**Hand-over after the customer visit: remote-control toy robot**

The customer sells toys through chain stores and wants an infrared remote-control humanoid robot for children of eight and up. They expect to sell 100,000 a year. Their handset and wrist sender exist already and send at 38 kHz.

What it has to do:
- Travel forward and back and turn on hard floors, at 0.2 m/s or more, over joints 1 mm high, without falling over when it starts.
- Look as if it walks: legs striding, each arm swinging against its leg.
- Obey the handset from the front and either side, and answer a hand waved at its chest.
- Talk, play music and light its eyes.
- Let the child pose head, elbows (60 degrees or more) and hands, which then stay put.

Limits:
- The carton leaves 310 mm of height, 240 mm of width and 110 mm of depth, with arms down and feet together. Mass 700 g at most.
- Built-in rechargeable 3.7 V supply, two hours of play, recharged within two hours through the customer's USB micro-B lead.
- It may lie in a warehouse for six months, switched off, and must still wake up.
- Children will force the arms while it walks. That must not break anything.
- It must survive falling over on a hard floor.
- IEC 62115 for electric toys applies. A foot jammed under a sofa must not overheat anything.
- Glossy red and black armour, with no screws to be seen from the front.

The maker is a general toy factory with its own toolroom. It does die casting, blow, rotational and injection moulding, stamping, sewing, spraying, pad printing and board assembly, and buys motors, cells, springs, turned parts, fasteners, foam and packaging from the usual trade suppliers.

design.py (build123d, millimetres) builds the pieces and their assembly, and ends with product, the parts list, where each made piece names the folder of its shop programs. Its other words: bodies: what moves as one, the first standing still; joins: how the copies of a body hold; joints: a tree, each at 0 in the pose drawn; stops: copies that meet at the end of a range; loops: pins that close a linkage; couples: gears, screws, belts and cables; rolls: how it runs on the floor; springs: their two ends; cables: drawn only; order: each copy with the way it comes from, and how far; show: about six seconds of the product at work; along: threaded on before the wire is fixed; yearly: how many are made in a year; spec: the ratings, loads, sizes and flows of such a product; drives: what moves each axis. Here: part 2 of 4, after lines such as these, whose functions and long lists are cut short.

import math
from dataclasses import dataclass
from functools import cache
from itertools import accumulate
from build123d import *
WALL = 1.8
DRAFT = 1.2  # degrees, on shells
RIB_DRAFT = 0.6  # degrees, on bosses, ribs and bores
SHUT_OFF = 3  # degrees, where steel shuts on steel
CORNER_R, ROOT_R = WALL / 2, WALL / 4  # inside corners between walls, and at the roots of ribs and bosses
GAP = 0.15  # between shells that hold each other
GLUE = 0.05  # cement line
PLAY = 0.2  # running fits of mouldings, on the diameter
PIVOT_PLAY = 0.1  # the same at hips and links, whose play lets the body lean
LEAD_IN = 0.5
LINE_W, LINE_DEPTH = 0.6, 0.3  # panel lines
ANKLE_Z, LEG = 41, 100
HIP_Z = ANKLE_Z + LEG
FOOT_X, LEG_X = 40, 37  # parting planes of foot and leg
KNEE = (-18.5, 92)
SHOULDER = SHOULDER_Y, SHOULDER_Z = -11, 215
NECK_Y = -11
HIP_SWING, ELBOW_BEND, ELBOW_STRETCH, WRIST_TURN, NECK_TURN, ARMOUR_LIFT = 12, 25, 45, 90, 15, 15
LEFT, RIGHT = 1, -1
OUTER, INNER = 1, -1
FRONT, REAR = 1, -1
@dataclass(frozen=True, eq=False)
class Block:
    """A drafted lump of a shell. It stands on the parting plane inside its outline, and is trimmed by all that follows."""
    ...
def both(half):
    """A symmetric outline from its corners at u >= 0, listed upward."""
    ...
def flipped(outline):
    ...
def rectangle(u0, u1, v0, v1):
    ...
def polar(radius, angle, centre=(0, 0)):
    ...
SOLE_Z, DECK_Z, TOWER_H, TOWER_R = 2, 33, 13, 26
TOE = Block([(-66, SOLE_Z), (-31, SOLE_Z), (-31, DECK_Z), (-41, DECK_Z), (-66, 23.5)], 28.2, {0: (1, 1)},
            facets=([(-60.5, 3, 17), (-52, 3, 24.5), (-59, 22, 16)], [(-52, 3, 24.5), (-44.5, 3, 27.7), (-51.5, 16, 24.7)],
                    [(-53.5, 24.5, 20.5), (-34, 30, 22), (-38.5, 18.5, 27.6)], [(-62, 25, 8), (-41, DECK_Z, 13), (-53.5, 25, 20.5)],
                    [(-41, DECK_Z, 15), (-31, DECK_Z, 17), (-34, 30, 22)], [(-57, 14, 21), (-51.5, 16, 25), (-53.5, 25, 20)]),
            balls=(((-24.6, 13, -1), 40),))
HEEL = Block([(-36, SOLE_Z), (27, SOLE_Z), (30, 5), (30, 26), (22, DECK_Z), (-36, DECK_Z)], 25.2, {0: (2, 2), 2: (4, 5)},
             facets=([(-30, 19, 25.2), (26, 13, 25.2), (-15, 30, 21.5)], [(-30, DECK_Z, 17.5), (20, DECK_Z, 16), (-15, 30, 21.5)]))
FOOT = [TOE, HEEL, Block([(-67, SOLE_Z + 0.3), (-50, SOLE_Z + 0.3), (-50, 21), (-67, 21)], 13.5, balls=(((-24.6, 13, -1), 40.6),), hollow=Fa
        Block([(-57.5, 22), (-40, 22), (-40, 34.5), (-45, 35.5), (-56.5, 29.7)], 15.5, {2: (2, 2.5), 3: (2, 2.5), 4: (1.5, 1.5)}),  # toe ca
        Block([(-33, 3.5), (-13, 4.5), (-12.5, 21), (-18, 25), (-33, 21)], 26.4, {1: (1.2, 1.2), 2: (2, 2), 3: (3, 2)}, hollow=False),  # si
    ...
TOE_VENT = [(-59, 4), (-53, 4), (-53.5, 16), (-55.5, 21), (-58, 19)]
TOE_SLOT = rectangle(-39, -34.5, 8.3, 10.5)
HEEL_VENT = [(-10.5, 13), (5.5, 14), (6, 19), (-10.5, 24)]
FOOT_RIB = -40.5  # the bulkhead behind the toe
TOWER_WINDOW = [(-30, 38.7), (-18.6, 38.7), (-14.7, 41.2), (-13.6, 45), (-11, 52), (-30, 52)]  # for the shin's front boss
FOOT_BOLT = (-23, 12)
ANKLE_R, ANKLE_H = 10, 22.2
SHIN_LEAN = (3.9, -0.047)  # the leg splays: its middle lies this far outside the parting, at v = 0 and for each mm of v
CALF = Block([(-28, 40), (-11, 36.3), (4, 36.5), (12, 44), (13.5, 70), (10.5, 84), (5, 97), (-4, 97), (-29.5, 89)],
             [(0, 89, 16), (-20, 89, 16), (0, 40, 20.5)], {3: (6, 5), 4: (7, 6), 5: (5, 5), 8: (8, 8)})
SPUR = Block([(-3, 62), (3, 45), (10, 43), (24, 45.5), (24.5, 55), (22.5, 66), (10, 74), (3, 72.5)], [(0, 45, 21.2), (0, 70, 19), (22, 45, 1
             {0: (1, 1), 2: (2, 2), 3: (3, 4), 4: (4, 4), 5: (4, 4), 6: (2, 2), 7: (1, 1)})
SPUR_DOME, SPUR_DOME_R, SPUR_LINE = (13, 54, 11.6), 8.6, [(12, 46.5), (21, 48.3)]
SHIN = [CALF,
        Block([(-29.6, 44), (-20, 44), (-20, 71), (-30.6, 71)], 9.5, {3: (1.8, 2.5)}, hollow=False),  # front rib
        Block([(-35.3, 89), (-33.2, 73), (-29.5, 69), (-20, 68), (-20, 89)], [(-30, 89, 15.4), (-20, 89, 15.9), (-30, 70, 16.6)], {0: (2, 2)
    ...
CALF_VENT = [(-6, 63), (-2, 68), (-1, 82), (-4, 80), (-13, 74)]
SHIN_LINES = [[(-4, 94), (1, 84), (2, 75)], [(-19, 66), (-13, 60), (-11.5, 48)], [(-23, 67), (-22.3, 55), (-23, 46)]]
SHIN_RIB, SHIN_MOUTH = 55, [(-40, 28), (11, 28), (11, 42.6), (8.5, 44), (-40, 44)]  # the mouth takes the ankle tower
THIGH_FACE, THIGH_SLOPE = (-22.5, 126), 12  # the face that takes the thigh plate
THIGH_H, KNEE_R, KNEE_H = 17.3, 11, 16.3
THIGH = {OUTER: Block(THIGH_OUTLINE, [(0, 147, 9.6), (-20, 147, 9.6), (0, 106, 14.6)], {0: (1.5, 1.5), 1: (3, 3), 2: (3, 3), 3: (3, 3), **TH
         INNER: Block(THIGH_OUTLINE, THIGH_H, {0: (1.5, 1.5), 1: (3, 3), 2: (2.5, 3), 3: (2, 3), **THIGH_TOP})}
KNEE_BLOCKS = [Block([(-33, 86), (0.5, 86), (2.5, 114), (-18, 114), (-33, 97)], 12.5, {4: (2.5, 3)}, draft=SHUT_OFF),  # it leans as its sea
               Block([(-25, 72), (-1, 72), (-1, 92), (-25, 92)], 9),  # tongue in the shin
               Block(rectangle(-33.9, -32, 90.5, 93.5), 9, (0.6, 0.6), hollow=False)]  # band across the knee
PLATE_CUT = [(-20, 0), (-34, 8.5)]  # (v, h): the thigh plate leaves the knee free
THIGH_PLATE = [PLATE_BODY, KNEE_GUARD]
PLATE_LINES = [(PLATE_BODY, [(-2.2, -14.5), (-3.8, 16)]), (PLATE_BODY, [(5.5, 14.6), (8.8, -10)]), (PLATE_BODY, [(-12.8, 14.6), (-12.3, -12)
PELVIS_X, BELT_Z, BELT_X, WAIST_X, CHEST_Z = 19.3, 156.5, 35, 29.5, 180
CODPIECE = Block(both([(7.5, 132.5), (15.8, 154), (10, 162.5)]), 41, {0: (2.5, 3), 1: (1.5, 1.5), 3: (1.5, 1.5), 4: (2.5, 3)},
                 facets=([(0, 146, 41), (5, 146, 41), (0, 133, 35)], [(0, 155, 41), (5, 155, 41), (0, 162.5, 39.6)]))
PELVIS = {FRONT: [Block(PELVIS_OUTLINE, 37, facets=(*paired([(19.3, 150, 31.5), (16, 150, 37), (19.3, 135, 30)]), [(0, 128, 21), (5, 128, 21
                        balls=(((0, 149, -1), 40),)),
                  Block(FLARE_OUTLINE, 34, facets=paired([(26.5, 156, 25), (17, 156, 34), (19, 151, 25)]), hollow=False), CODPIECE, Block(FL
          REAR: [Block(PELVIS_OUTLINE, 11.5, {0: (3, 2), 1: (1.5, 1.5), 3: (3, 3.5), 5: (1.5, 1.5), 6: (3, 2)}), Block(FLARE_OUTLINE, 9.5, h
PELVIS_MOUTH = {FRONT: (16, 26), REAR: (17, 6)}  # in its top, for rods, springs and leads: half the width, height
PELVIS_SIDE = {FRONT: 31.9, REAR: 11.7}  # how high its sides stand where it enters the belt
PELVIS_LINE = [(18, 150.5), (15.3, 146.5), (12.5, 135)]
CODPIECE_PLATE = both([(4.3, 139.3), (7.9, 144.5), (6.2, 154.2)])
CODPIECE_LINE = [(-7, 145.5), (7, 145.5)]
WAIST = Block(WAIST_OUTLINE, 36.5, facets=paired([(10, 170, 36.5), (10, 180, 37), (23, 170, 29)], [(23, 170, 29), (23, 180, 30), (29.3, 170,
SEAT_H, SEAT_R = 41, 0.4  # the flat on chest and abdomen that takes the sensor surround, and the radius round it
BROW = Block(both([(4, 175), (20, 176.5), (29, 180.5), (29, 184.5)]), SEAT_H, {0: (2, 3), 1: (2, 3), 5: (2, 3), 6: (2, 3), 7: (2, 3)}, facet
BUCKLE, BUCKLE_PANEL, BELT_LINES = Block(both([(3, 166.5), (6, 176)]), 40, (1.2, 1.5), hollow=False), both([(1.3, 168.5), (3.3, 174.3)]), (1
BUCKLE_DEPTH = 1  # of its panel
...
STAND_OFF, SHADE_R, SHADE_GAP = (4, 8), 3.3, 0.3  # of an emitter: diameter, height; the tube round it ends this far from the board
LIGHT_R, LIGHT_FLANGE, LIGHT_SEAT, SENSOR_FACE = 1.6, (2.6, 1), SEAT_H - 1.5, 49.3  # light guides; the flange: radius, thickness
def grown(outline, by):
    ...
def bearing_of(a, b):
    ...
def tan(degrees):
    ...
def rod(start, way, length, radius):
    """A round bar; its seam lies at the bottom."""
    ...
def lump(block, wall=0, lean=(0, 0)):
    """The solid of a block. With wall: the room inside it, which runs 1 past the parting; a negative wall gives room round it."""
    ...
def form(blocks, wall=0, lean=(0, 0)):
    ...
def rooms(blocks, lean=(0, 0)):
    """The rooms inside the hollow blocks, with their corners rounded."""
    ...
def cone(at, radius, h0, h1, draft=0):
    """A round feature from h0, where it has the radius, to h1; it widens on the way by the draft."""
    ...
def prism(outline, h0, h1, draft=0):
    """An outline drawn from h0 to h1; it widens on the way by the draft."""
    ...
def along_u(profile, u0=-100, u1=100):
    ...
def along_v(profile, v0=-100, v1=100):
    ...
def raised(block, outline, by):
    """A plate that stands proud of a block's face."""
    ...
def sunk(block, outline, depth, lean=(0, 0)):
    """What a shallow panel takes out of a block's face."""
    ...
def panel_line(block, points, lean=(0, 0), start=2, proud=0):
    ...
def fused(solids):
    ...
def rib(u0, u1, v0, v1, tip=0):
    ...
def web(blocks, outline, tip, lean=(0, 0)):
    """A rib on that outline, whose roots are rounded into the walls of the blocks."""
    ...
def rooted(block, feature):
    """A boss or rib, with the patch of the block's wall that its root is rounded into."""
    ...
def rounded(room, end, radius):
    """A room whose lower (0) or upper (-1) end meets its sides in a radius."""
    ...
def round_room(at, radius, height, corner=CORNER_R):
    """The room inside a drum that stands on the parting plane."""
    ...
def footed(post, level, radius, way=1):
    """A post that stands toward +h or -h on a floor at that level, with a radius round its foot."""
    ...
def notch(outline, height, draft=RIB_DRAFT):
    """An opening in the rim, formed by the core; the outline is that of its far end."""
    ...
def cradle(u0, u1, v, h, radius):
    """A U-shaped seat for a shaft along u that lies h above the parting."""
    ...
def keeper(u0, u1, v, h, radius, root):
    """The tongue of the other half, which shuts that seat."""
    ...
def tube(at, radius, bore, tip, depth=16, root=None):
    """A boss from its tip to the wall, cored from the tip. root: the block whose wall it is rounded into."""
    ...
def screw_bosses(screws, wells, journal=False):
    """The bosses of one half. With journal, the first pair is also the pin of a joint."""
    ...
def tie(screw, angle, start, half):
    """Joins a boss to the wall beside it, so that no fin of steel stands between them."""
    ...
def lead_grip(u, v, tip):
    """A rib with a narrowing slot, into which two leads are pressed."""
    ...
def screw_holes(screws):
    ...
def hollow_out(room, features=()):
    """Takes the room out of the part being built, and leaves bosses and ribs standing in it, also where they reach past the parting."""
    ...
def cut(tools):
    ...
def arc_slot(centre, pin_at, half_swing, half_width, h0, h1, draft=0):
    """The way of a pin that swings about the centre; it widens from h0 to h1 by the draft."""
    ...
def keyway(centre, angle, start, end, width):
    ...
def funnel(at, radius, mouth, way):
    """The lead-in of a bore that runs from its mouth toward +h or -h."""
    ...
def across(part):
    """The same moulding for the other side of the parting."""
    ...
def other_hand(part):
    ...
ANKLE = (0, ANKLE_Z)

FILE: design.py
def foot_openings(geared):
    """Wheel windows in the sole, the drive wheel's well, and the ways of the shin's bosses, the link and the wires through the ankle tower."""
    return [notch(rectangle(AXLE[0] - 10.2, AXLE[0] + 10.2, -2, 4.5), LID_H + PLATE + 0.6 if geared else 4.5, SHUT_OFF),
            cone(AXLE, WHEEL_WELL_R, WHEEL_WELL_H[geared], -1, DRAFT),
            notch(rectangle(IDLER[0] - 8, IDLER[0] + 8, -2, 4.5), 4.6, SHUT_OFF),
            notch(TOWER_WINDOW, TOWER_H + 1, SHUT_OFF) & cone(ANKLE, TOWER_R - WALL - 0.3, TOWER_H + 2, -2, SHUT_OFF),
            notch(rectangle(-15, -2, 45.5, 52), TOWER_H - WALL + 0.1, SHUT_OFF), cone(ANKLE, JOURNAL_R + PLAY / 2, TOWER_H - 3, TOWER_H + 0.1)]


def ankle_scoop(more=0):
    return cone(ANKLE, ANKLE_R + 0.6 + more, TOWER_H - more, 40, RIB_DRAFT)


@cache
def foot_half(geared, wells):
    """The half on the gear side holds the gearbox by two sockets; the other takes the motor's rear bearing, and grips its leads."""
    rear = MOTOR_L - CASE_H
    inside = [*screw_bosses(FOOT_SCREWS, wells), ankle_scoop(WALL), tube(IDLER, 2.2, SHAFT_D / 2 + 0.14, 4.3, 4), tube(LINK_FOOT, 3.4, (LINK_PIN_D + PIVOT_PLAY) / 2, (LINK_T + PLAY) / 2)]
    inside += [web(FOOT, rectangle(FOOT_RIB - 0.6, FOOT_RIB + 0.6, 0, 36), 6), rib(IDLER[0] - 0.7, IDLER[0] + 0.7, 0, IDLER[1] - 1.6, 4.9), rib(IDLER[0] + 1.6, FOOT_RIB, IDLER[1] - 0.6, IDLER[1] + 0.6, 6)]  # webs tie the idler's boss to sole and bulkhead
    if geared:
        inside += [tube(at, 2.7, PEG_R + 0.08, LID_H + PLATE + 0.05, root=HEEL) for at in CASE_PEGS]
    else:
        inside += [tube(MOTOR, 4.3, 2.4, rear + 0.4, root=HEEL) - cone(MOTOR, MOTOR_BOSS / 2 + 0.08, rear + MOTOR_TABS / 2 + END_PLAY, rear, 3), lead_grip(*FOOT_GRIP)]
    with BuildPart() as half:
        add(form(FOOT))
        cut([ankle_scoop(), sunk(TOE, TOE_VENT, 0.7), sunk(TOE, TOE_SLOT, 0.7), sunk(HEEL, HEEL_VENT, 0.7), cone(FOOT_BOLT, 2.8, 25.9, 28) - cone(FOOT_BOLT, 2, 25, 28)])
        hollow_out(rooms(FOOT), inside)
        cut(foot_openings(geared) + (screw_holes(FOOT_SCREWS) if wells else []))
    return half.part


def make_left_foot_outer():
    return foot_half(True, False)


def make_left_foot_inner():
    return across(foot_half(False, True))


def make_right_foot_outer():
    return across(foot_half(False, False))


def make_right_foot_inner():
    return foot_half(True, True)


# ================================================================ foot drive
def tip_radius(teeth):
    """Pinions are shifted out and their tips shortened; wheels are shifted in."""
    return MODULE * (teeth / 2 + (SHIFT + 0.7 if teeth < 17 else 1 - SHIFT))


def toothed(teeth):
    """The outline of an involute gear with a tooth on +x."""
    shift, angle, pitch = SHIFT if teeth < 17 else -SHIFT, math.radians(PRESSURE_ANGLE), MODULE * teeth / 2
    base, root, tip = pitch * math.cos(angle), pitch + MODULE * (shift - 1.25), tip_radius(teeth)
    involute = lambda a: math.tan(a) - a
    thick = MODULE * (math.pi / 2 + 2 * shift * math.tan(angle)) - BACKLASH * (0.2 if teeth < 17 else 0.8)
    half = lambda r: math.degrees(thick / 2 / pitch + involute(angle) - involute(math.acos(min(base / r, 1))))
    radii, edges = (max(base, root), (max(base, root) + tip) / 2, tip), []
    for middle in (k * 360 / teeth for k in range(teeth)):
        rising, falling = ([polar(r, middle + way * half(r)) for r in radii] for way in (-1, 1))
        feet = [polar(root, middle + turn) for turn in (-half(root), half(root), 360 / teeth - half(root))]
        edges += [Edge.make_three_point_arc(*rising), Edge.make_line(rising[2], falling[2]), Edge.make_three_point_arc(*falling), Edge.make_line(*feet[1:])]
        if root < base:
            edges += [Edge.make_line(feet[0], rising[0]), Edge.make_line(falling[0], feet[1])]
    return Face(Wire(edges))


def gear(layers, bore):
    """Layers (teeth or none for a hub, from, to) on one bore."""
    with BuildPart() as part:
        for teeth, low, high in layers:
            with BuildSketch(Plane.XY.offset(low)):
                add(toothed(teeth) if teeth else Face(Wire.make_circle(GEAR_HUB_R)))
            extrude(amount=high - low)
        Cylinder(bore / 2, 30, mode=Mode.SUBTRACT)
    return part.part


def make_motor_pinion():
    return gear([(STAGES[0][0], 0, GEAR_W + 0.3)], SHAFT_D - PRESS)


def make_first_gear():
    return gear([(None, -0.3, 0), (STAGES[0][1], 0, GEAR_W), (STAGES[1][0], GEAR_W, LID_H - GEAR_H - 0.15)], SHAFT_D + 0.1)


def make_second_gear():
    return gear([(STAGES[2][0], -0.3, GEAR_STEP), (STAGES[1][1], GEAR_STEP, GEAR_STEP + GEAR_W), (None, GEAR_STEP + GEAR_W, LID_H - GEAR_H - 0.15)], SHAFT_D + 0.1)


def make_output_gear():
    return gear([(None, -0.3, 0), (STAGES[2][1], 0, GEAR_W)], SHAFT_D - PRESS)


GEAR_ROOMS = [(at, tip_radius(teeth) + GEAR_ROOM) for at, (_, teeth) in zip((SHAFT_1, SHAFT_2, AXLE), STAGES)] + [(MOTOR, 3.6)]


def gearbox_outline(h0, h1, draft):
    return [*(cone(at, radius + CASE_WALL, h0, h1, draft) for at, radius in GEAR_ROOMS), *(cone(at, 2.35, h0, h1, draft) for at in CASE_SCREWS)]


def motor_outline(more, h0, h1, draft):
    return cone(MOTOR, MOTOR_D / 2 + more, h0, h1, draft) & prism(rectangle(MOTOR[0] - 20, MOTOR[0] + 20, MOTOR[1] - MOTOR_FLATS / 2 - more, MOTOR[1] + MOTOR_FLATS / 2 + more), h0, h1, draft)


def make_gearbox_case():
    """Its walls meet each other and the floor in a radius, inside and out."""
    floor, corner = CASE_H + PLATE, CASE_WALL / 2
    cradle_room = motor_outline(0.05, CASE_H, CASE_H - CRADLE_L - 1, RIB_DRAFT).solid()  # for the 130 can
    with BuildPart() as case:
        add(gearbox_outline(LID_H, CASE_H, 1))
        fillet(case.edges().filter_by(GeomType.BSPLINE), corner)
        add([motor_outline(1.5, CASE_H, floor, -DRAFT), footed(case.solid(), floor, ROOT_R) & motor_outline(1.2, floor - 0.3, floor + 1, -DRAFT)])
        cut([rounded(cone(at, radius, floor, LID_H + 1, 1), 0, corner if radius > 5 else corner / 2) for at, radius in GEAR_ROOMS])
        add(motor_outline(1.5, CASE_H, CASE_H - CRADLE_L, -RIB_DRAFT))
        add(footed(motor_outline(1.5, CASE_H + 0.5, CASE_H - CRADLE_L, -RIB_DRAFT), CASE_H, corner, -1) & cone(SHAFT_1, GEAR_ROOMS[0][1] + CASE_WALL - 0.2, CASE_H + 1, CASE_H - 1, -DRAFT))
        cut([cradle_room.fillet(corner, cradle_room.edges() - cradle_room.faces().sort_by(Axis.Z)[0].edges())])
        add([cone(at, 1.5, LID_H, LID_H + 0.6) for at in CASE_SCREWS])  # spigots for the lid
        cut([cone(MOTOR, MOTOR_BOSS / 2 + 0.05, CASE_H, floor, 1), cone(AXLE, AXLE_COLLAR[0] / 2 + 0.05, CASE_H, floor)])
        cut([cone(at, (SHAFT_D - PRESS) / 2, CASE_H + PIN_FLOOR, floor) for at in (SHAFT_1, SHAFT_2)])
        cut([cone(at, PILOT_R, LID_H + 0.6, floor + 1, -RIB_DRAFT) for at in CASE_SCREWS])
    return case.part


PIN_TOP = CASE_H + PIN_FLOOR + SHAFT_L + END_PLAY


def make_gearbox_lid():
    top = LID_H + PLATE
    with BuildPart() as lid:
        add(gearbox_outline(LID_H, top, 0))
        add([cone(at, PEG_R, top, top + 2.5) for at in CASE_PEGS])
        add([cone(at, 1.95, top, PIN_TOP + PIN_FLOOR, -DRAFT) for at in (SHAFT_1, SHAFT_2, AXLE)])
        cut([cone(at, SHAFT_D / 2 + 0.05, LID_H, PIN_TOP) for at in (SHAFT_1, SHAFT_2, AXLE)])
        cut([cone(at, GATE_R + 0.8, LID_H, LID_H + GATE_ROOM, -10) - cone(at, GATE_R - 0.5, LID_H, LID_H + GATE_ROOM) for at in (SHAFT_1, SHAFT_2)])
        cut([cone(at, 1.55, LID_H, LID_H + 0.7) for at in CASE_SCREWS])
        cut([cone(at, CLEAR_R, LID_H, top) for at in CASE_SCREWS])
    return lid.part


def turned(profile):
    """A round piece from its half section (radius, z)."""
    with BuildPart() as part:
        with BuildSketch(Plane.XZ):
            Polygon(*profile, align=None)
        revolve(axis=Axis.Z)
    return part.part


RIM_LEAN = WHEEL_W * tan(RIB_DRAFT)


def make_drive_wheel():
    bore, rim, hub_end = (SHAFT_D - PRESS) / 2, RIM_D / 2, AXLE_COLLAR[1] - WHEEL_H
    return turned([(bore, 0), (rim + 1, 0), (rim + 1, 1), (rim + RIM_LEAN, 1), (rim, 1 + WHEEL_W), (rim - 1.3, 1 + WHEEL_W), (rim - 1.5, 1.5), (2.5, 1.5), (2.3, hub_end), (bore + 0.3, hub_end), (bore, hub_end - 0.3)])


def make_tyre():
    """Stretched 5% over the rim."""
    inner, outer = RIM_D / 2 - TYRE_STRETCH, WHEEL_D / 2
    return turned([(inner + RIM_LEAN, 0), (outer, 0), (outer - RIM_LEAN, WHEEL_W - 0.6), (outer - 0.6, WHEEL_W), (inner, WHEEL_W)])


def make_idler_wheel():
    bore, rim = (SHAFT_D - PRESS) / 2, IDLER_D / 2
    half = [(bore, 4.1), (2.2, 4.1), (2.3, 0.8), (rim - 1.7, 0.8), (rim - 1.6, 3.5), (rim - 0.3, 3.5)]
    return turned([*half, (rim, 0), *((r, -z) for r, z in reversed(half))])


def pin(diameter, length, chamfer_by=0.2):
    r = diameter / 2
    return turned([(0, 0), (r - chamfer_by, 0), (r, chamfer_by), (r, length - chamfer_by), (r - chamfer_by, length), (0, length)])


def axle_profile():
    """Wheel and output gear are pressed up to the collar."""
    r, collar, (low, high) = SHAFT_D / 2, AXLE_COLLAR[0] / 2, (h - WHEEL_H for h in AXLE_COLLAR[1:])
    return [(0, 0), (r - 0.2, 0), (r, 0.2), (r, low), (collar - 0.15, low), (collar, low + 0.15), (collar, high - 0.15), (collar - 0.15, high), (r, high), (r, AXLE_L - 0.2), (r - 0.2, AXLE_L), (0, AXLE_L)]


def make_drive_axle():
    return turned(axle_profile())


def make_motor():
    top = Align.CENTER, Align.CENTER, Align.MAX
    with BuildPart() as motor:
        for less, start, length in ((0, 0, MOTOR_L - MOTOR_CAP), (1, MOTOR_CAP - MOTOR_L, MOTOR_CAP)):  # can, end cap
            with BuildSketch(Plane.XY.offset(start)):
                Circle((MOTOR_D - less) / 2)
                Rectangle(MOTOR_D + 1, MOTOR_FLATS - less, mode=Mode.INTERSECT)
            extrude(amount=-length)
        fillet(motor.faces().sort_by(Axis.Z)[-1].edges(), 0.9)
        add(cone((0, 0), MOTOR_BOSS / 2, 0, MOTOR_BOSS_H))
        Cylinder(SHAFT_D / 2 + 0.02, 2 * MOTOR_BOSS_H + 2, mode=Mode.SUBTRACT)
        with Locations((0, 0, -MOTOR_L)):
            Cylinder(MOTOR_BOSS / 2, MOTOR_TABS / 2, align=top)  # rear bearing
            with GridLocations(2 * MOTOR_TAB_U, 0, 2, 1):
                Box(MOTOR_TAB_T, 2, MOTOR_TABS, align=top)  # terminals
    return motor.part


def make_motor_shaft():
    """Bought with a straight knurl for the pinion; drawn plain."""
    with BuildPart() as shaft:
        add(cone((0, 0), SHAFT_D / 2, -MOTOR_BOSS_H - 0.9, MOTOR_SHAFT_L))
        chamfer(shaft.edges().group_by(Axis.Z)[-1], 0.2)
    return shaft.part


def make_motor_fuse():
    """It trips when a wheel is jammed. One leg is soldered to a terminal of the motor, the other takes the red lead."""
    with BuildPart() as fuse:
        with Locations(((FUSE_PITCH + FUSE_LEG) / 2, -FUSE_DROP)):
            Cylinder(FUSE_D / 2, FUSE_T)
        with Locations((0, 1), (FUSE_PITCH, 1)):
            Box(FUSE_LEG, FUSE_DROP, FUSE_LEG, align=(Align.MIN, Align.MAX, Align.CENTER))
    return fuse.part


# ================================================================ leg
def shin_lean(side):
    return side * SHIN_LEAN[0], side * SHIN_LEAN[1]


def tower_face(side):
    return TOWER_H + side * (FOOT_X - LEG_X)


def shin_form(side, wall=0):
    return [*form(SHIN, wall, shin_lean(side)), cone(ANKLE, ANKLE_R - wall, -bool(wall), ANKLE_H + 2 * side - wall - 0.6 * bool(wall), -DRAFT)]


def shin_openings(side):
    """The seat of the knee, and the mouth for the ankle tower."""
    return [lump(KNEE_BLOCKS[0], -GAP), cone(KNEE, KNEE_R - GAP, 17.5, -1, SHUT_OFF), notch(SHIN_MOUTH, tower_face(side) + 0.4, SHUT_OFF)]


@cache
def shin_half(side):
    lean, disc = shin_lean(side), ANKLE_H + 2 * side
    land, (u, v) = tower_face(side) - WALL - 0.3, TONGUE_POST
    journal = fused([cone(ANKLE, JOURNAL_R - 0.02, land, 60, RIB_DRAFT), cone(ANKLE, JOURNAL_R - 0.02, land, land - 0.8, -15), rib(-0.7, 0.7, ANKLE_Z - 7, ANKLE_Z + 7, tower_face(side) + 0.15)]) - cone(ANKLE, 3, 0, 80)
    shoulder = rib(u - 4.5, u + 4.5, v - 0.6, v + 0.6, KNEE_BLOCKS[1].height + GLUE) - cone(TONGUE_POST, 2, 0, 80)  # the thigh's tongue lies on it
    inside = [*screw_bosses(SHIN_SCREWS, side == INNER, journal=True), journal, tube(TONGUE_POST, 2.5, 1.2, 6), shoulder, web(SHIN, rectangle(-40, 30, SHIN_RIB - 0.6, SHIN_RIB + 0.6), 8, lean)]
    with BuildPart() as half:
        add([*shin_form(side), Solid.make_sphere(SPUR_DOME_R, Plane(Vector(SPUR_DOME) + Vector(0, 0, lean[0] + lean[1] * SPUR_DOME[1]), x_dir=(0, 0, -1), z_dir=(0, 1, 0)))])
        cut([sunk(CALF, CALF_VENT, 0.7, lean), panel_line(SPUR, SPUR_LINE, lean), *(panel_line(CALF, line, lean) for line in SHIN_LINES), cone(ANKLE, ANKLE_R - 2.8, disc - 0.6, disc + 1)])
        if side == OUTER:
            cut([prism(rectangle(-6.5, 6.5, ANKLE_Z - LINE_W / 2, ANKLE_Z + LINE_W / 2), disc - 0.6 - LINE_DEPTH, disc)])
        hollow_out([*rooms(SHIN, lean), round_room(ANKLE, ANKLE_R - WALL, disc - 0.6 - WALL), *shin_openings(side)], inside)
        if side == INNER:
            cut(screw_holes(SHIN_SCREWS))
    return half.part


def make_left_shin_outer():
    return shin_half(OUTER)


def make_left_shin_inner():
    return across(shin_half(INNER))


def make_right_shin_outer():
    return across(shin_half(OUTER))


def make_right_shin_inner():
    return shin_half(INNER)


HIP = (0, HIP_Z)


def thigh_form(side, wall=0):
    return [*form([THIGH[side], *KNEE_BLOCKS], wall), cone(KNEE, KNEE_R - wall, -bool(wall), KNEE_H - wall, -DRAFT)]


PEG_SOCKET = (CRANK_PEG[0], HIP_Z + CRANK_PEG[1])


def thigh_openings(side):
    """Ways for the link, the shin's post and the plate's pegs; inside, the crank's socket with its keyway, and the arc whose ends stop the leg."""
    tongue, forward = KNEE_BLOCKS[1], (*polar(1, 180 - THIGH_SLOPE), 0)
    openings = [notch(rectangle(-15.6, -3.5, 68, 75), tongue.height - WALL - 0.2, SHUT_OFF), cone(TONGUE_POST, 2.58, tongue.height - 3, tongue.height + 0.1),
                *(rod(Vector(polar(v, 90 - THIGH_SLOPE, THIGH_FACE)) - Vector(forward) * 2.5, forward, 4, PEG_R + GLUE) for _, v in PLATE_PEGS)]
    if side == OUTER:
        return openings + [notch(keyway(THIGH_FACE, 90 - THIGH_SLOPE, *LINK_WINDOW[:2], 2 * WALL + 1), LINK_WINDOW[2], SHUT_OFF)]
    top = THIGH_H + 0.2
    return openings + [arc_slot(HIP, LINK_TOP, HIP_SWING - 0.4, (LINK_PIN_D + PLAY) / 2, top, -1, RIB_DRAFT), cone(HIP, CRANK_SPIGOT[0] + PIVOT_PLAY / 2, top, 10, RIB_DRAFT),
                       prism(keyway(HIP, LEAD_WAY, 3, HIP_R + 0.2, LEAD_WAY_W), top, 10, RIB_DRAFT)]

def peg_socket(more=0):
    return cone(PEG_SOCKET, CRANK_PEG_R + 0.02 + more, THIGH_H - CRANK_PEG_L - 0.1 - more, THIGH_H + 1, RIB_DRAFT)


def thigh_bosses(side):
    """The hip shaft bears in the outer half, beside the link; the inner half takes the crank and the stop, and grips the leads."""
    u, v = LINK_STAY
    bosses = [*screw_bosses(THIGH_SCREWS, side == INNER), rib(u - 2.5, u + 2.5, v - 0.6, v + 0.6, side * (FOOT_X - LEG_X) + LINK_T / 2 + 0.3)]
    if side == OUTER:
        (radius, tip), bore, floor = HIP_BOSS, (HIP_SHAFT_D + PIVOT_PLAY) / 2 - 0.02, HIP_SHAFT_L / 2 + 0.3 - LEG_X
        return bosses + [cone(HIP, radius, tip, 40, RIB_DRAFT).cut(cone(HIP, bore, floor, tip, RIB_DRAFT), funnel(HIP, bore + 0.1, tip, 1)), *(cone(at, 1.2, 0.5, 20, RIB_DRAFT) for at in LINK_GUIDES)]
    return bosses + [cone(HIP, CRANK_SPIGOT[0] + 1.6, THIGH_H - CRANK_SPIGOT[1] - 0.2, 40, RIB_DRAFT), peg_socket(1.5), cone(PEG_SOCKET, BOSS_R, 5, 20, RIB_DRAFT),
                     arc_slot(HIP, LINK_TOP, HIP_SWING, LINK_PIN_D / 2 + 2.2, THIGH_H - STOP_L, 20, RIB_DRAFT), lead_grip(*THIGH_GRIP)]


@cache
def thigh_half(side):
    with BuildPart() as half:
        add(thigh_form(side))
        cut([cone(KNEE, KNEE_R + 1, KNEE_H - 0.8, KNEE_H + 1) - cone(KNEE, KNEE_R - 0.6, KNEE_H - 0.8, KNEE_H + 1, -45)])
        if side == OUTER:
            cut([prism(rectangle(KNEE[0] - 9, KNEE[0] + 9, KNEE[1] - LINE_W / 2, KNEE[1] + LINE_W / 2), KNEE_H - LINE_DEPTH, KNEE_H + 1)])
        hollow_out([*rooms([THIGH[side], *KNEE_BLOCKS]), round_room(KNEE, KNEE_R - WALL, KNEE_H - WALL)], thigh_bosses(side))
        cut(thigh_openings(side) + ([*screw_holes(THIGH_SCREWS), peg_socket(), cone(PEG_SOCKET, PILOT_R, 4, THIGH_H, -RIB_DRAFT)] if side == INNER else []))
    return half.part


def make_left_thigh_outer():
    return thigh_half(OUTER)


def make_left_thigh_inner():
    return across(thigh_half(INNER))


def make_right_thigh_outer():
    return across(thigh_half(OUTER))


def make_right_thigh_inner():
    return thigh_half(INNER)


def plate_openings():
    (v0, h0), (v1, h1) = PLATE_CUT
    return [along_u([(v0, -1), (v0, h0), (v1, h1), (v1 - 20, h1), (v1 - 20, -1)])]


@cache
def make_left_thigh_plate():
    with BuildPart() as plate:
        add(form(THIGH_PLATE))
        cut([panel_line(block, line) for block, line in PLATE_LINES])
        hollow_out(rooms(THIGH_PLATE), [cone(at, PEG_R, -2.5, 20, RIB_DRAFT) for at in PLATE_PEGS])
        cut(plate_openings())
    return plate.part


def make_right_thigh_plate():
    return other_hand(make_left_thigh_plate())


def make_leg_link():
    """It runs beside the leg as the other side of a parallelogram, and keeps the sole flat."""
    bore = (LINK_PIN_D + PIVOT_PLAY) / 2
    with BuildPart() as link:
        with BuildSketch():
            for a, b, width in zip(LINK_PATH, LINK_PATH[1:], (2 * LINK_EYE, LINK_W, 2 * LINK_EYE)):
                with Locations((Vector(a) + Vector(b)) / 2):
                    SlotCenterToCenter(math.dist(a, b), width, rotation=bearing_of(a, b))
        extrude(amount=LINK_T / 2, both=True)
        add(Pos(0, 0, -LINK_T / 2 - 3) * pin(LINK_PIN_D - 0.04, LINK_T + 6, LEAD_IN))  # pegs in the foot
        cut([cone((0, 0), 0.7, -LINK_T / 2 - 3, LINK_T / 2 + 3, RIB_DRAFT), cone(LINK_PATH[-1], bore, -LINK_T, LINK_T), *(funnel(LINK_PATH[-1], bore, way * LINK_T / 2, -way) for way in (1, -1))])
    return link.part


def make_hip_shaft():
    return pin(HIP_SHAFT_D, HIP_SHAFT_L, LEAD_IN)


def make_link_pin():
    return pin(LINK_PIN_D, LINK_PIN_L, LEAD_IN)


# ================================================================ linkage
def peg(radius, length):
    tip = radius - length * tan(RIB_DRAFT)
    return turned([(0, 0), (radius, 0), (tip, length - LEAD_IN), (tip - LEAD_IN, length), (0, length)])


def crank_pin(at):
    """The pin for an arm rod, on the face z = 0 of a crank."""
    add(Pos(*at) * Rot(180, 0, 0) * peg(CRANK_PIN_R, ROD_T + PLAY))
    cut([cone(at, PILOT_R, CRANK_T, -ROD_T - PLAY, RIB_DRAFT)])


def toward_rocker(points):
    """Corners given along the rocker's axis and up from it, as (u, v) of a hip crank."""
    return [polar(up, 90 - ROCKER_RISE, polar(out, 180 - ROCKER_RISE)) for out, up in points]


def crank_well(more=0):
    return cone(CRANK_PEG, WELL_R + more, CRANK_T + more, -1, RIB_DRAFT)


@cache
def make_left_hip_crank():
    """It turns on the hip shaft, and is keyed to the thigh by spigot and peg. Its eye takes the rocker, its pin the arm rod, its notch the motor's leads."""
    face, bore, (spigot, length) = THIGH_X - CRANK_X, (HIP_SHAFT_D + PIVOT_PLAY) / 2, CRANK_SPIGOT
    eye, eye_l, half = ROCKER_REACH + 0.25, ROCKER_T + 2.1, BALL_R + PLAY / 2 + EYE_RAIL
    end = eye + eye_l / 2 + 2
    with BuildPart() as crank:
        with BuildSketch():
            Circle(CRANK_COLLAR_R)
            Polygon(*toward_rocker([(0, half), (11, 11), (14, 11), (21, half), (end - EYE_RELIEF[0], half), (end, half - EYE_RELIEF[1]), (end, 2.5 - half), (end - 2.5, -half), (0, -half)]), align=None)
            with Locations(HIP_PIN):
                Circle(3.4)
            with Locations(*toward_rocker([(eye, 0)])):
                RectangleRounded(eye_l, 2 * BALL_R + PLAY, 1, rotation=-ROCKER_RISE, mode=Mode.SUBTRACT)
        extrude(amount=CRANK_T, taper=RIB_DRAFT)
        add([cone((0, 0), radius, CRANK_T, end, -RIB_DRAFT) for radius, end in ((CRANK_COLLAR_R - 0.2, CRANK_T + 0.5), (HIP_R, face))] + [cone(CRANK_PEG, CRANK_PEG_R + 1.1, CRANK_T, face, -RIB_DRAFT)])
        add([Pos(*at, face) * peg(radius, reach) for at, radius, reach in (((0, 0), spigot, length), (CRANK_PEG, CRANK_PEG_R, CRANK_PEG_L))])
        cut([arc_slot((0, 0), LINK_OFFSET, HIP_SWING, LINK_PIN_D / 2 + 0.3, 0, face, RIB_DRAFT), cone((0, 0), bore, 0, face + length, RIB_DRAFT), funnel((0, 0), bore, 0, 1)])
        cut([crank_well(), cone(CRANK_PEG, CLEAR_R, CRANK_T, face + length, RIB_DRAFT), prism(keyway((0, 0), LEAD_WAY, spigot + 0.2, 10, LEAD_WAY_W), 0, face, RIB_DRAFT)])
        crank_pin(HIP_PIN)
    return crank.part


def make_right_hip_crank():
    return across(make_left_hip_crank())


SPRING_EYES = [(way * SPRING_EYE[0], SPRING_EYE[1]) for way in (LEFT, RIGHT)]
SPRING_POSTS = [(way * SPRING_POST[0], SPRING_POST[1]) for way in (LEFT, RIGHT)]
ROCKER_AXIS = Pos(*HIP) * Rot(-ROCKER_RISE, 0, 0) * Pos(0, 0, ROCKER_REACH)  # in the pelvis
ROCKER_FACE = ROCKER_T / 2 + 0.1


def rocker_post(more, start, end):
    return cone((0, 0), ROCKER_POST_R + more - end * tan(ROCKER_TAPER), end, start, ROCKER_TAPER)


def block_bores():
    """The seats of hip shaft and link pin, from the left to the middle."""
    return [rod((40, v, u), (-1, 0, 0), 40, (diameter - BLOCK_PRESS) / 2) for (u, v), diameter in ((HIP, HIP_SHAFT_D), (LINK_TOP, LINK_PIN_D))]


def make_hip_block():
    """It holds hip shaft, link pin and rocker, so that both legs are one unit before they go into the pelvis. Its h points to the rear."""
    half, (low, high), (_, ear, _), root = CRANK_X - 0.15, BLOCK_Z, BLOCK_SCREWS[1], BLOCK_T - BLOCK_H
    with BuildPart() as block:
        add((ROCKER_AXIS * rocker_post(0, -8, ROCKER_FACE)).mirror(Plane.XY) & prism(rectangle(-20, 20, 130, 160), -BLOCK_H, -40))
        add(prism(both([(half, low), (half, high), (3.6, ear + 2), (2, ear + 3.8)]), -BLOCK_H, root))
        add([prism(rectangle(*sorted((way * (half - CHEEK_T), way * half)), low, high), root, BLOCK_REAR, -RIB_DRAFT) for way in (LEFT, RIGHT)])
        add([cone((u, v), BOSS_R, joint, root, RIB_DRAFT) - cone((u, v), PILOT_R, joint, joint - 16, -RIB_DRAFT) for u, v, joint in PELVIS_SCREWS])
        cut([*block_bores(), *(bore.mirror(Plane.YZ) for bore in block_bores())])
        cut([*screw_holes(BLOCK_SCREWS), cone(BLOCK_SCREWS[0][:2], BOSS_R + 0.07, BLOCK_SCREWS[0][2], -30, RIB_DRAFT)])
    return block.part


def make_rocker():
    """Its ball ends lie in the eyes of the hip cranks, so one leg goes back as far as the other goes forward."""
    neck, (ear_r, ear_t) = ROCKER_ARM - 2, SPRING_EAR
    with BuildPart() as rocker:
        with GridLocations(2 * ROCKER_ARM, 0, 2, 1):
            Sphere(BALL_R, rotation=(0, 90, 0))
        with BuildSketch():
            Circle(ROCKER_R)
            Polygon(*both([(5, -6), (neck, -BALL_NECK), (neck, BALL_NECK), (5, 6)]), align=None)
        extrude(amount=ROCKER_T / 2, both=True)
        Box(2 * ROCKER_ARM + 3.2, 30, ROCKER_T, mode=Mode.INTERSECT)
        add([cone(at, ear_r, -ear_t / 2, ear_t / 2) for at in SPRING_EYES])
        cut([rocker_post(PIVOT_PLAY / 2, -ROCKER_T, ROCKER_T), *(cone(at, SPRING_HOLE_R, -ROCKER_T, ROCKER_T) for at in SPRING_EYES)])  # the ears take the springs' hooks
    return rocker.part


def make_arm_rod():
    with BuildPart() as part:
        with BuildSketch():
            with Locations((ROD_L / 2, 0)):
                Rectangle(ROD_L, 4.4)
            with Locations((0, 0), (ROD_L, 0)):
                Circle(3.8)
                Circle(CRANK_PIN_R + PLAY / 2, mode=Mode.SUBTRACT)
        extrude(amount=ROD_T / 2, both=True)
    return part.part


STUB_END = CLUTCH_X + CLUTCH_T + CLUTCH_SPRING["fitted_length"] + KEYED_T


def hub_cores(more=0):
    ends = [end - CRANK_X for _, end in HUB_CORES]
    return [cone((0, 0), radius + more, end + more, start - 1, RIB_DRAFT) for (radius, _), start, end in zip(HUB_CORES, [0, *ends], ends)]


def make_shoulder_hub():
    """Crank, sleeve, journal and the stub that carries the clutch. The crank points along +x."""
    sleeve, seat, end = (x - CRANK_X for x in (BEARING_X - 0.3, CLUTCH_X, STUB_END))
    throw = math.hypot(*SHOULDER_PIN)
    with BuildPart() as hub:
        with BuildSketch():
            Circle(SLEEVE_R + 0.5)
            Polygon((0, -5.5), (throw, -3.3), (throw, 3.3), (0, 5.5), align=None)
            with Locations((throw, 0)):
                Circle(3.4)
        extrude(amount=HUB_CRANK_T, taper=DRAFT)
        add([cone((0, 0), SLEEVE_R, sleeve, HUB_CRANK_T, RIB_DRAFT), cone((0, 0), HUB_R - 0.15, seat, sleeve, RIB_DRAFT), cone((0, 0), STUB_R - 0.1, end, seat, RIB_DRAFT)])
        add(cone((0, 0), STUB_R + 0.35, seat, seat + 0.4, -45))  # eases the step
        cut([*hub_cores(), cone((0, 0), PILOT_R, end, end - 9, -RIB_DRAFT)])
        cut([prism(rectangle(-HUB_R, HUB_R, *sorted((way * STUB_FLATS / 2, way * HUB_R))), end - KEYED_T - PLAY, end + 1) for way in (1, -1)])  # flats for the clutch washer
        crank_pin((throw, 0))
    return hub.part


def make_clutch_disc():
    """Keyed in the upper arm, and pressed by the spring against the hub's shoulder."""
    with BuildPart() as disc:
        with BuildSketch():
            RectangleRounded(CLUTCH_W, CLUTCH_W, 1)
            Circle(STUB_R + PLAY / 2, mode=Mode.SUBTRACT)
        extrude(amount=CLUTCH_T)
        cut([funnel((0, 0), STUB_R + 0.05, mouth, way) for mouth, way in ((0, 1), (CLUTCH_T, -1))])
    return disc.part


def make_clutch_washer():
    """Keyed on the hub's flats, so that the slipping spring doesn't turn the screw. Its rim is the arm's second bearing."""
    with BuildPart() as washer:
        Cylinder(KEYED_D / 2, KEYED_T, align=(Align.CENTER, Align.CENTER, Align.MIN))
        cut([cone((0, 0), STUB_R, 0, KEYED_T) & prism(rectangle(-HUB_R, HUB_R, -(STUB_FLATS + GAP) / 2, (STUB_FLATS + GAP) / 2), 0, KEYED_T)])
    return washer.part


def coil(spring):
    with BuildPart() as part:
        with BuildSketch():
            Circle(spring["outer"] / 2)
            Circle(spring["outer"] / 2 - spring["wire"], mode=Mode.SUBTRACT)
        extrude(amount=spring["fitted_length"])
    return part.part


def make_clutch_spring():
    return coil(CLUTCH_SPRING)


def make_centring_spring():
    return coil(CENTRING_SPRING)


# ================================================================ pelvis, abdomen, chest
def pelvis_openings(side):
    """The top, and the ways of the cranks and the link pin."""
    half, height = PELVIS_MOUTH[side]
    top, radius = notch(rectangle(-half, half, 154, 165), height, SHUT_OFF), HIP_R + GAP
    if side == REAR:
        return [top, *(rod((way * 16, HIP_Z, 0), (way, 0, 0), 25, radius) for way in (LEFT, RIGHT))]
    return [top - cone(BLOCK_SCREWS[1][:2], BOSS_R, BLOCK_H, 30, RIB_DRAFT), *(cradle(way * 16, way * 41, *seat) for way in (LEFT, RIGHT) for seat in ((HIP_Z, 8, radius), (LINK_TOP[1], -LINK_TOP[0], (LINK_PIN_D + PLAY) / 2)))]


def make_pelvis_front():
    ahead = ROCKER_AXIS * prism(rectangle(-30, 30, -30, 30), ROCKER_FACE + 0.05, 30)
    keel = (rib(-0.7, 0.7, 125, BLOCK_SCREWS[1][1], 20) & ahead).cut(*(cone((u, v), 1.5, 0, 80) for u, v, _ in BLOCK_SCREWS))  # ties the bosses to the floor, and keeps the rocker on its post
    with BuildPart() as half:
        add([*form(PELVIS[FRONT]), raised(CODPIECE, CODPIECE_PLATE, 1.3)])
        cut([panel_line(PELVIS[FRONT][0], line) for line in (PELVIS_LINE, flipped(PELVIS_LINE))] + [panel_line(CODPIECE, CODPIECE_LINE, proud=1.3)])
        hollow_out(rooms(PELVIS[FRONT]), [*screw_bosses(BLOCK_SCREWS, False), keel, rib(-1.6, 1.6, BLOCK_SCREWS[1][1] + 1.4, 165, BLOCK_H)])
        cut(pelvis_openings(FRONT))
    return half.part


def make_pelvis_rear():
    level = HIP_Z + HIP_PIN[1] - 1
    keepers = [*(rib(way * ROD_KEEPER[0], way * ROD_KEEPER[1], level - 2, level + 2, HIP_PIN[0] - 2.5) for way in (LEFT, RIGHT)), rib(-ROD_KEEPER[0] - 0.5, ROD_KEEPER[0] + 0.5, level - 0.6, level + 0.6, -6)]
    with BuildPart() as half:
        add(form(PELVIS[REAR]))
        hollow_out(rooms(PELVIS[REAR]), screw_bosses(PELVIS_SCREWS, True) + keepers + [tie(screw, -90, 2.9, 2.2) for screw in PELVIS_SCREWS])
        cut(pelvis_openings(REAR) + screw_holes(PELVIS_SCREWS))
    return across(half.part)


def abdomen_openings(side):
    """The ways into pelvis and chest. The flare of the pelvis hides the leaning sides of the lower one."""
    height = PELVIS_SIDE[side]
    half = PELVIS_X + GAP + 0.05 - height * tan(DRAFT)
    return [lump(PELVIS[side][0], -GAP), notch(rectangle(-half, half, 140, 160), height, SHUT_OFF), notch(rectangle(-20, 20, 180, 190), 22 if side == FRONT else 5, SHUT_OFF)]


def make_abdomen_front():
    pegs = [feature for u, v in SPRING_POSTS for feature in (cone((u, v), SPRING_PEG_R, SPRING_H - 1.5, 50, RIB_DRAFT), web([WAIST, BROW], rectangle(u - 0.6, u + 0.6, v, CHEST_Z + 4), SPRING_H + 1.2))]
    with BuildPart() as half:
        add(form(ABDOMEN[FRONT]))
        add([raised(WAIST, outline, 1.6) for piston in PISTONS for outline in (piston, flipped(piston))])
        add([cone((way * u, v), 1.6, 20, 37.3 - (u - 10) * 0.55, -DRAFT) for u, v in WAIST_BOLTS for way in (LEFT, RIGHT)])
        cut([prism(BUCKLE_PANEL, BUCKLE.height - BUCKLE_DEPTH, BUCKLE.height, RIB_DRAFT), *(panel_line(ABDOMEN[FRONT][0], [(way * u, BELT_Z + 1.5), (way * u, 164.5)]) for u in BELT_LINES for way in (LEFT, RIGHT))])
        hollow_out(rooms(ABDOMEN[FRONT]), screw_bosses(ABDOMEN_SCREWS, False) + pegs)
        cut([*abdomen_openings(FRONT), lump(CODPIECE, -GAP)])
    return half.part


def make_abdomen_rear():
    with BuildPart() as half:
        add(form(ABDOMEN[REAR]))
        hollow_out(rooms(ABDOMEN[REAR]), [*screw_bosses(ABDOMEN_SCREWS, True), *(cone(at, 1.9, 1.8 - SPRING_H, 20, RIB_DRAFT) for at in SPRING_POSTS)])  # the posts keep the springs on their pegs
        cut(abdomen_openings(REAR) + screw_holes(ABDOMEN_SCREWS))
    return across(half.part)


def collar_ring(inset, face, lift=0):
    (y0, z0), rise = face
    return Wire([Edge.make_spline([(x, y, z0 + lift + rise * (y - y0)) for x, y in grown(both(COLLAR_PLAN), -inset)], periodic=True, parameters=list(range(2 * len(COLLAR_PLAN) - 1)))])


def collar_foot(y):
    (y0, z0), rise = COLLAR_FOOT
    return z0 + rise * (y - y0)


def collar_seat(side):
    """The collar's room in the top of the chest or the back."""
    low, high = (Wire([Edge.make_spline([(x, v, -side * y) for x, y in grown(both(COLLAR_PLAN), GAP)], periodic=True, parameters=list(range(2 * len(COLLAR_PLAN) - 1)))]) for v in (200, 255))
    floor = [(COLLAR_FOOT[0][1] - 0.1 if side == FRONT else collar_foot(h) - 0.1, h) for h in (50, -1)]
    seat = Solid.make_loft([low, high], ruled=True)
    if side == FRONT:  # where the collar is widest, the seat's sides lean for the mould's shut-off
        seat += along_v(both([(COLLAR_SEAT_X + 0.5, -1), (COLLAR_SEAT_X + 0.5 - 11 * tan(SHUT_OFF), 10), (COLLAR_SEAT_X - 3, 14)]), 201, 254)
    return seat & along_u([*floor, (253, -1), (253, 50)])


def hexagon(at, radius):
    return [polar(radius, 60 * k, at) for k in range(6)]


BUTTONS = [(way * BUTTON[0], BUTTON[1]) for way in (LEFT, RIGHT)]
SENSOR_WINDOW = both([(13.8, 186), (13.8, 194), (11, 198.5)])


def surround_seat(more=0):
    return [prism(grown(outline, GLUE + more), SEAT_H - more, 60, RIB_DRAFT) for outline in (SURROUND_OUTLINE, STEM_OUTLINE)]


def chest_notches(side):
    """The openings in the rim, for the waist, the collar and the shoulder hubs."""
    if side == REAR:
        return [along_v(both(WAIST_NOTCH), 160, 184), collar_seat(REAR)]
    return [notch(WAIST_WINDOW, 45, SHUT_OFF), collar_seat(FRONT), *(cradle(way * 35, way * 65, SHOULDER_Z, -SHOULDER_Y, HUB_R + PLAY / 2) for way in (LEFT, RIGHT))]


def chest_windows(side):
    if side == REAR:
        slots = [prism(rectangle(-half, half, CELL_Z + 4 * k - 1, CELL_Z + 4 * k + 1), SPEAKER_H + 0.3, 24) for k, half in zip(range(-2, 3), (7, 9.5, 10.5, 9.5, 7))]
        socket = prism(rectangle(SOCKET[0] - SOCKET_SIZE[0] / 2 - GLUE, SOCKET[0] + SOCKET_SIZE[0] / 2 + GLUE, SOCKET[1] - SOCKET_SIZE[1] / 2 - GLUE, SOCKET[1] + SOCKET_SIZE[1] / 2 + GLUE), 20, SOCKET_H - 1, RIB_DRAFT)
        return [*slots, socket]
    return [*(prism(hexagon(at, BUTTON_R + 0.2), 51, GUIDE_H - 1, RIB_DRAFT) for at in BUTTONS), prism(SENSOR_WINDOW, SEAT_H - 3, SEAT_H + 0.1), cone((0, WINDOW_Z), LIGHT_R + 0.2, SEAT_H - 3, SEAT_H + 0.1)]


def bearing_pocket(way):
    """It cores out the box on the side wall whose inner face bears the shoulder hub."""
    outline = grown(rectangle(*sorted((way * BEARING_X, way * 60)), SHOULDER_Z - BEARING_HALF, SHOULDER_Z + BEARING_HALF), -BEARING_T - ROOT_R)
    return (prism(outline, -1, 50, -RIB_DRAFT) & lump(BREASTPLATE, WALL + ROOT_R)).solid().offset_3d(None, ROOT_R)


def make_chest():
    (out, _, rear, thick), ((front, low), _) = COLLAR_FLANGE, COLLAR_FOOT
    over_flange = along_u([*((collar_foot(-h) + thick + GAP, h) for h in (0, 50)), (250, 50), (250, 0)])
    bosses, bridge = screw_bosses(CHEST_SCREWS, False), rectangle(-14.5, 14.5, BRIDGE_Z - 0.7, BRIDGE_Z + 0.7)
    inside = [rooted(BREASTPLATE, feature) for feature in (*bosses[:2], fused(surround_seat(SEAT_H - LIGHT_SEAT)))]
    inside += [tube(at, BOSS_R, PILOT_R, tip, root=BREASTPLATE) for screws, tip in ((SENSOR_SCREWS, SENSOR_H + BOARD_T), (MAIN_SCREWS, MAIN_H)) for at in screws]
    inside += [*bosses[2:], *(prism(hexagon(at, BUTTON_R + 1.7), GUIDE_H, 60, RIB_DRAFT) for at in BUTTONS),
               footed(prism(bridge, SENSOR_H + BOARD_T + 1.3, SEAT_H, RIB_DRAFT), LIGHT_SEAT, ROOT_R, -1) & prism(grown(bridge, 0.6), SENSOR_H, SEAT_H - 0.5)]
    for screw, way in zip(CHEST_SCREWS[2:], (LEFT, RIGHT)):
        inside += [rooted(BREASTPLATE, rib(way * BEARING_X, way * 50, SHOULDER_Z - BEARING_HALF, SHOULDER_Z + BEARING_HALF)), tie(screw, 90 - way * 76, 1.4, 1.6),
                   rib(way * (out - 1.6), way * (out - 0.4), 205, 245, -rear) & over_flange]  # holds the collar down
    with BuildPart() as chest:
        add(form(CHEST[FRONT]))
        cut([panel_line(BREASTPLATE, [(way * u, v) for u, v in line]) for line in CHEST_LINES for way in (LEFT, RIGHT)])
        cut([prism(hexagon(at, BEZEL_R), 35, 60) - prism(hexagon(at, BEZEL_R - LINE_W - 0.1), 35, 60) - lump(BREASTPLATE, LINE_DEPTH) for at in BUTTONS])
        hollow_out(rooms(CHEST[FRONT]), inside)
        cut([bearing_pocket(LEFT), bearing_pocket(RIGHT), prism(rectangle(-1.5, 1.5, low, low + 1.4), GATE_ROOM - front, -front - 1, RIB_DRAFT)])  # the last clears the collar's gate
        cut([*chest_notches(FRONT), *chest_windows(FRONT), *(rounded(seat, 0, SEAT_R) for seat in surround_seat())])
    return chest.part

def make_back():
    """It holds the speaker, the cell and the charging socket, and bears the collar's rear."""
    length, width, thick = CELL
    inside = [*screw_bosses(CHEST_SCREWS, True), tube((0, CELL_Z), SPEAKER_D / 2 + 1.4, SPEAKER_D / 2 + 0.07, SPEAKER_H - 1.5, 1.5) - cone((0, CELL_Z), SPEAKER_D / 2 - 2, 0, 30),
              rib(SOCKET[0] - 2.7, SOCKET[0] + 2.7, SOCKET[1] - 5.2, SOCKET[1] + 5.2, SOCKET_H), rib(-8, 8, CELL_Z - width / 2 - 1.9, CELL_Z - width / 2 - 0.6, 6.5),
              *(tube(at, BOSS_R, PILOT_R, BAR_H) for at in BAR_SCREWS)]
    for way in (LEFT, RIGHT):
        inside += [keeper(way * BEARING_X, way * (BEARING_X + BEARING_T), SHOULDER_Z, -SHOULDER_Y, HUB_R + PLAY / 2, 25), rib(way * (COLLAR_REST - 0.6), way * (COLLAR_REST + 0.6), 227, 240, 13),
                   rib(way * SPEAKER_WAY / 2, way * 8, CELL_Z + width / 2 + 0.6, CELL_Z + width / 2 + 1.9, CELL_H),  # the speaker's leads pass between these two
                   rib(way * (PAD_U - 0.75), way * (PAD_U + 0.75), CELL_Z - PAD[1] / 2, CELL_Z + PAD[1] / 2, CELL_H + thick + PAD[2]), rib(way * (length / 2 + 0.6), way * (length / 2 + 1.9), CELL_Z - 12, CELL_Z + 5, CELL_H)]
    with BuildPart() as back:
        add(form(CHEST[REAR]))
        hollow_out(rooms(CHEST[REAR]), [rooted(BACKPLATE, feature) for feature in inside])
        add([keeper(way * 45, way * 47.5, SHOULDER_Z, -SHOULDER_Y, HUB_R + PLAY / 2, 0) for way in (LEFT, RIGHT)])
        cut(chest_notches(REAR) + chest_windows(REAR) + screw_holes(CHEST_SCREWS))
    return across(back.part)


def make_cell_bar():
    """It shuts the cell in, clear of the arm rods and with room to swell. Either end backs the charging socket; two fingers keep the rods on their upper pins."""
    reach, thin = BAR_SCREWS[0][0] + 3.5, CELL[0] / 2
    with BuildPart() as bar:
        add(prism(rectangle(-reach, reach, -BAR_W / 2, BAR_W / 2), 0, -BAR_END_T, -DRAFT))
        cut([prism(rectangle(-thin, thin, -BAR_W, BAR_W), -BAR_T, -BAR_END_T, 30)])
        add([prism(rectangle(way * SOCKET[0] - 0.9, way * SOCKET[0] + 0.9, -1.5, 1.5), 0, SOCKET_H - SOCKET_BLOCK - BAR_H - 0.1, -DRAFT) for way in (LEFT, RIGHT)])
        add(prism(rectangle(-ROD_KEEPER[1] - 0.2, ROD_KEEPER[1] + 0.2, CELL_Z - BAR_TAB[1] - 0.2, 0), 0, -BAR_T, -DRAFT))
        add([prism(rectangle(*sorted(way * x for x in ROD_KEEPER), *sorted(CELL_Z - z for z in BAR_TAB)), -BAR_FINGER, -BAR_T, RIB_DRAFT) for way in (LEFT, RIGHT)])
        cut([cone((u, 0), CLEAR_R, -BAR_END_T, 0, DRAFT) for u, _ in BAR_SCREWS])
    return bar.part


SENSORS = [(way * SENSOR_PITCH, PANEL_Z) for way in (LEFT, RIGHT)] + [(0, PANEL_Z)]
LIGHTS = [SENSORS[2], (0, WINDOW_Z)]
SENSOR_RINGS = (3.1, 3.1, 4.2)
SURROUND = [Block(SURROUND_OUTLINE, PANEL_FACE, (1.5, 1), base=SEAT_H), Block(STEM_OUTLINE, SENSOR_FACE, (0.6, 0.6), base=SEAT_H)]
PANEL_T = 1.2


def panel_slab(outline, above, below):
    """What lies inside an outline between two faces parallel to the sensor panel."""
    (_, v0, h0), _, (_, v1, h1) = PANEL_FACE
    face = [(v, h0 + (h1 - h0) * (v - v0) / (v1 - v0)) for v in (170, 210)]
    return prism(outline, 35, 55) & along_u([(v, h + above) for v, h in face] + [(v, h - below) for v, h in reversed(face)])


def surround_bores():
    return [*(cone(at, STAND_OFF[0] / 2, 50, SENSOR_H, RIB_DRAFT) for at in SENSORS[:2]), *(cone(at, LIGHT_R, 50, SENSOR_H, RIB_DRAFT) for at in LIGHTS)]


def surround_mouth(more=0):
    return cone(SENSORS[2], SENSOR_RINGS[2] - 1.1 + more, SENSOR_FACE - 2 - more, 50, RIB_DRAFT)


def make_sensor_surround():
    """Its outer tubes reach down to the board, and shade the receiver from the emitters; the middle one and the stem hold the light guides."""
    tubes = [*((at, SHADE_R, SENSOR_H + BOARD_T + SHADE_GAP) for at in SENSORS[:2]), (SENSORS[2], SENSOR_RINGS[2], LIGHT_SEAT)]
    with BuildPart() as surround:
        add([lump(block) & prism(grown(block.outline, GLUE - SEAT_R), SEAT_H, 55, 45) for block in SURROUND])  # chamfered for the radius in its seat
        hollow_out(rooms(SURROUND), [rooted(SURROUND[0], cone(at, radius, tip, 55, RIB_DRAFT)) for at, radius, tip in tubes])
        add([cone(at, radius, tip, SEAT_H, RIB_DRAFT) for at, radius, tip in tubes])
        cut([panel_slab(grown(PANEL_OUTLINE, GLUE), 2, 0.6), *(panel_line(SURROUND[0], line, start=SEAT_H + 3) for mark in SURROUND_LINES for line in (mark, flipped(mark)))])
        add([cone(at, radius, SEAT_H + 3, SENSOR_FACE) for at, radius in zip(SENSORS, SENSOR_RINGS)])
        cut([*surround_bores(), surround_mouth()])
    return surround.part


def make_light_guide():
    """It passes infrared: it gathers a handset's light from any side at the chest's face, and leads it to a receiver on the board."""
    (flange, thick), length = LIGHT_FLANGE, SENSOR_FACE - LIGHT_SEAT
    tip = LIGHT_R - length * tan(RIB_DRAFT)
    return turned([(0, -thick), (flange, -thick), (flange, 0), (LIGHT_R, 0), (tip, length - 0.3), (tip - 0.3, length), (0, length)])


def make_sensor_panel():
    with BuildPart() as panel:
        add(panel_slab(PANEL_OUTLINE, PANEL_T - 0.6, 0.6))
        cut([cone(at, radius + GAP, 40, 55) for at, radius in zip(SENSORS, SENSOR_RINGS)])
    return panel.part


BUTTON_FOOT = SENSOR_H + BOARD_T + SWITCH_H
BUTTON_FLANGE = GUIDE_H - BUTTON_FLOAT - BUTTON_FOOT


def make_button():
    """Four ribs grip the switch's plunger, and the stem bears on its end; the flange keeps it in the chest."""
    flange, top = BUTTON_FLANGE, BUTTON_H - BUTTON_FOOT
    with BuildPart() as button:
        add([cone((0, 0), BUTTON_R + 0.9, flange - 1, flange), lump(Block(hexagon((0, 0), BUTTON_R), [(0, 0, top), (0, 1, top), (1, 0, top - BUTTON_SLOPE)], (0.6, 0.6), base=flange))])
        cut([cone((0, 0), 2.9, top - 2.2, flange - 1, RIB_DRAFT)])
        add([prism(rectangle(-u, u, -v, v), flange - 1, top - 1.8, RIB_DRAFT) for u, v in ((3.2, 0.6), (0.6, 3.2))])
        cut([prism(grown(PLUNGER_OUTLINE, -PRESS / 2), 0, flange - 1)])
    return button.part


# ================================================================ collar and head
def collar_floor(lower):
    """All that lies under the bowl's floor, which is level under the head and falls toward the chin."""
    (y0, z0), rise = COLLAR_TOP
    knee = y0 + (BOWL_Z - z0 + 2.5) / rise
    return along_u([(-60, BOWL_Z - lower - rise * (knee + 60)), (knee, BOWL_Z - lower), (40, BOWL_Z - lower), (40, 190), (-60, 190)])


def collar_bowl(wall):
    """The bowl round the head; with wall, the cup that holds it."""
    top = collar_ring(5.3 - wall, COLLAR_TOP, -1.2 if wall > 1 else 0.5)
    return Solid.make_loft([collar_ring(6.6 - wall, ((0, 208), 0)), top], ruled=True) - collar_floor(wall)


def collar_body(wall=0):
    if wall:
        return Solid.make_loft([collar_ring(wall - 0.2, COLLAR_FOOT, -1), collar_ring(wall + 0.7, COLLAR_TOP, -wall - 0.8)], ruled=True)
    return Solid.make_loft([collar_ring(0, COLLAR_FOOT), collar_ring(0.7, COLLAR_TOP, -2.5), collar_ring(2.8, COLLAR_TOP)], ruled=True)


LUG_Z = HEAD_Z + WALL + 0.1


def collar_openings():
    """The wires' way up the neck, and the windows that form the undersides of the lugs."""
    out, half, thick = NECK_LUG
    return [cone((0, NECK_Y), NECK_R - WALL, LUG_Z + thick + 0.05, 215, RIB_DRAFT), *(prism(rectangle(*sorted((way * 5.6, way * (out + 0.1))), NECK_Y - half - 0.1, NECK_Y + half + 0.1), LUG_Z, 215, SHUT_OFF) for way in (LEFT, RIGHT))]


def collar_flanges():
    """They lie along the collar's foot, and slide in under the top of the chest."""
    out, front, rear, thick = COLLAR_FLANGE
    return along_u([(front, collar_foot(front)), (rear, collar_foot(rear)), (rear - 0.1, collar_foot(rear - 0.1) + thick), (front + 0.1, collar_foot(front + 0.1) + thick)]) \
        & prism(rectangle(-out, out, front - 1, rear + 1), collar_foot(front) - 1, 230, -RIB_DRAFT)


def make_collar():
    (out, half, thick), (bore, outer) = NECK_LUG, RINGS["Neck"]
    under_lines = Solid.make_loft([collar_ring(LINE_DEPTH, COLLAR_FOOT), collar_ring(LINE_DEPTH + 1.2, COLLAR_TOP, 3)], ruled=True)
    with BuildPart() as collar:
        add(collar_body())
        cut([prism(rectangle(way * x - LINE_W / 2, way * x + LINE_W / 2, -45, -36), 214, 226, RIB_DRAFT) - under_lines for x in COLLAR_LINES for way in (LEFT, RIGHT)])
        add([lump(CHIN_GUARD), collar_flanges()])
        cut([collar_body(1.6)])
        add(collar_bowl(1.6))
        bowl = collar_bowl(0).solid()
        cut([bowl.fillet(CORNER_R, [edge for edge in bowl.edges() if edge.geom_type != GeomType.LINE and edge.bounding_box().max.Z < BOWL_Z + 0.1])])
        add([cone((0, NECK_Y), NECK_R, BOWL_Z - 1, LUG_Z + thick, -RIB_DRAFT), prism(rectangle(-out, out, NECK_Y - half, NECK_Y + half), LUG_Z, LUG_Z + thick)])
        cut([cone((0, NECK_Y), outer / 2 + PLAY, HEAD_Z - RING_GAP, HEAD_Z) - cone((0, NECK_Y), bore / 2 - PLAY, 0, 300), *collar_openings()])
    return collar.part
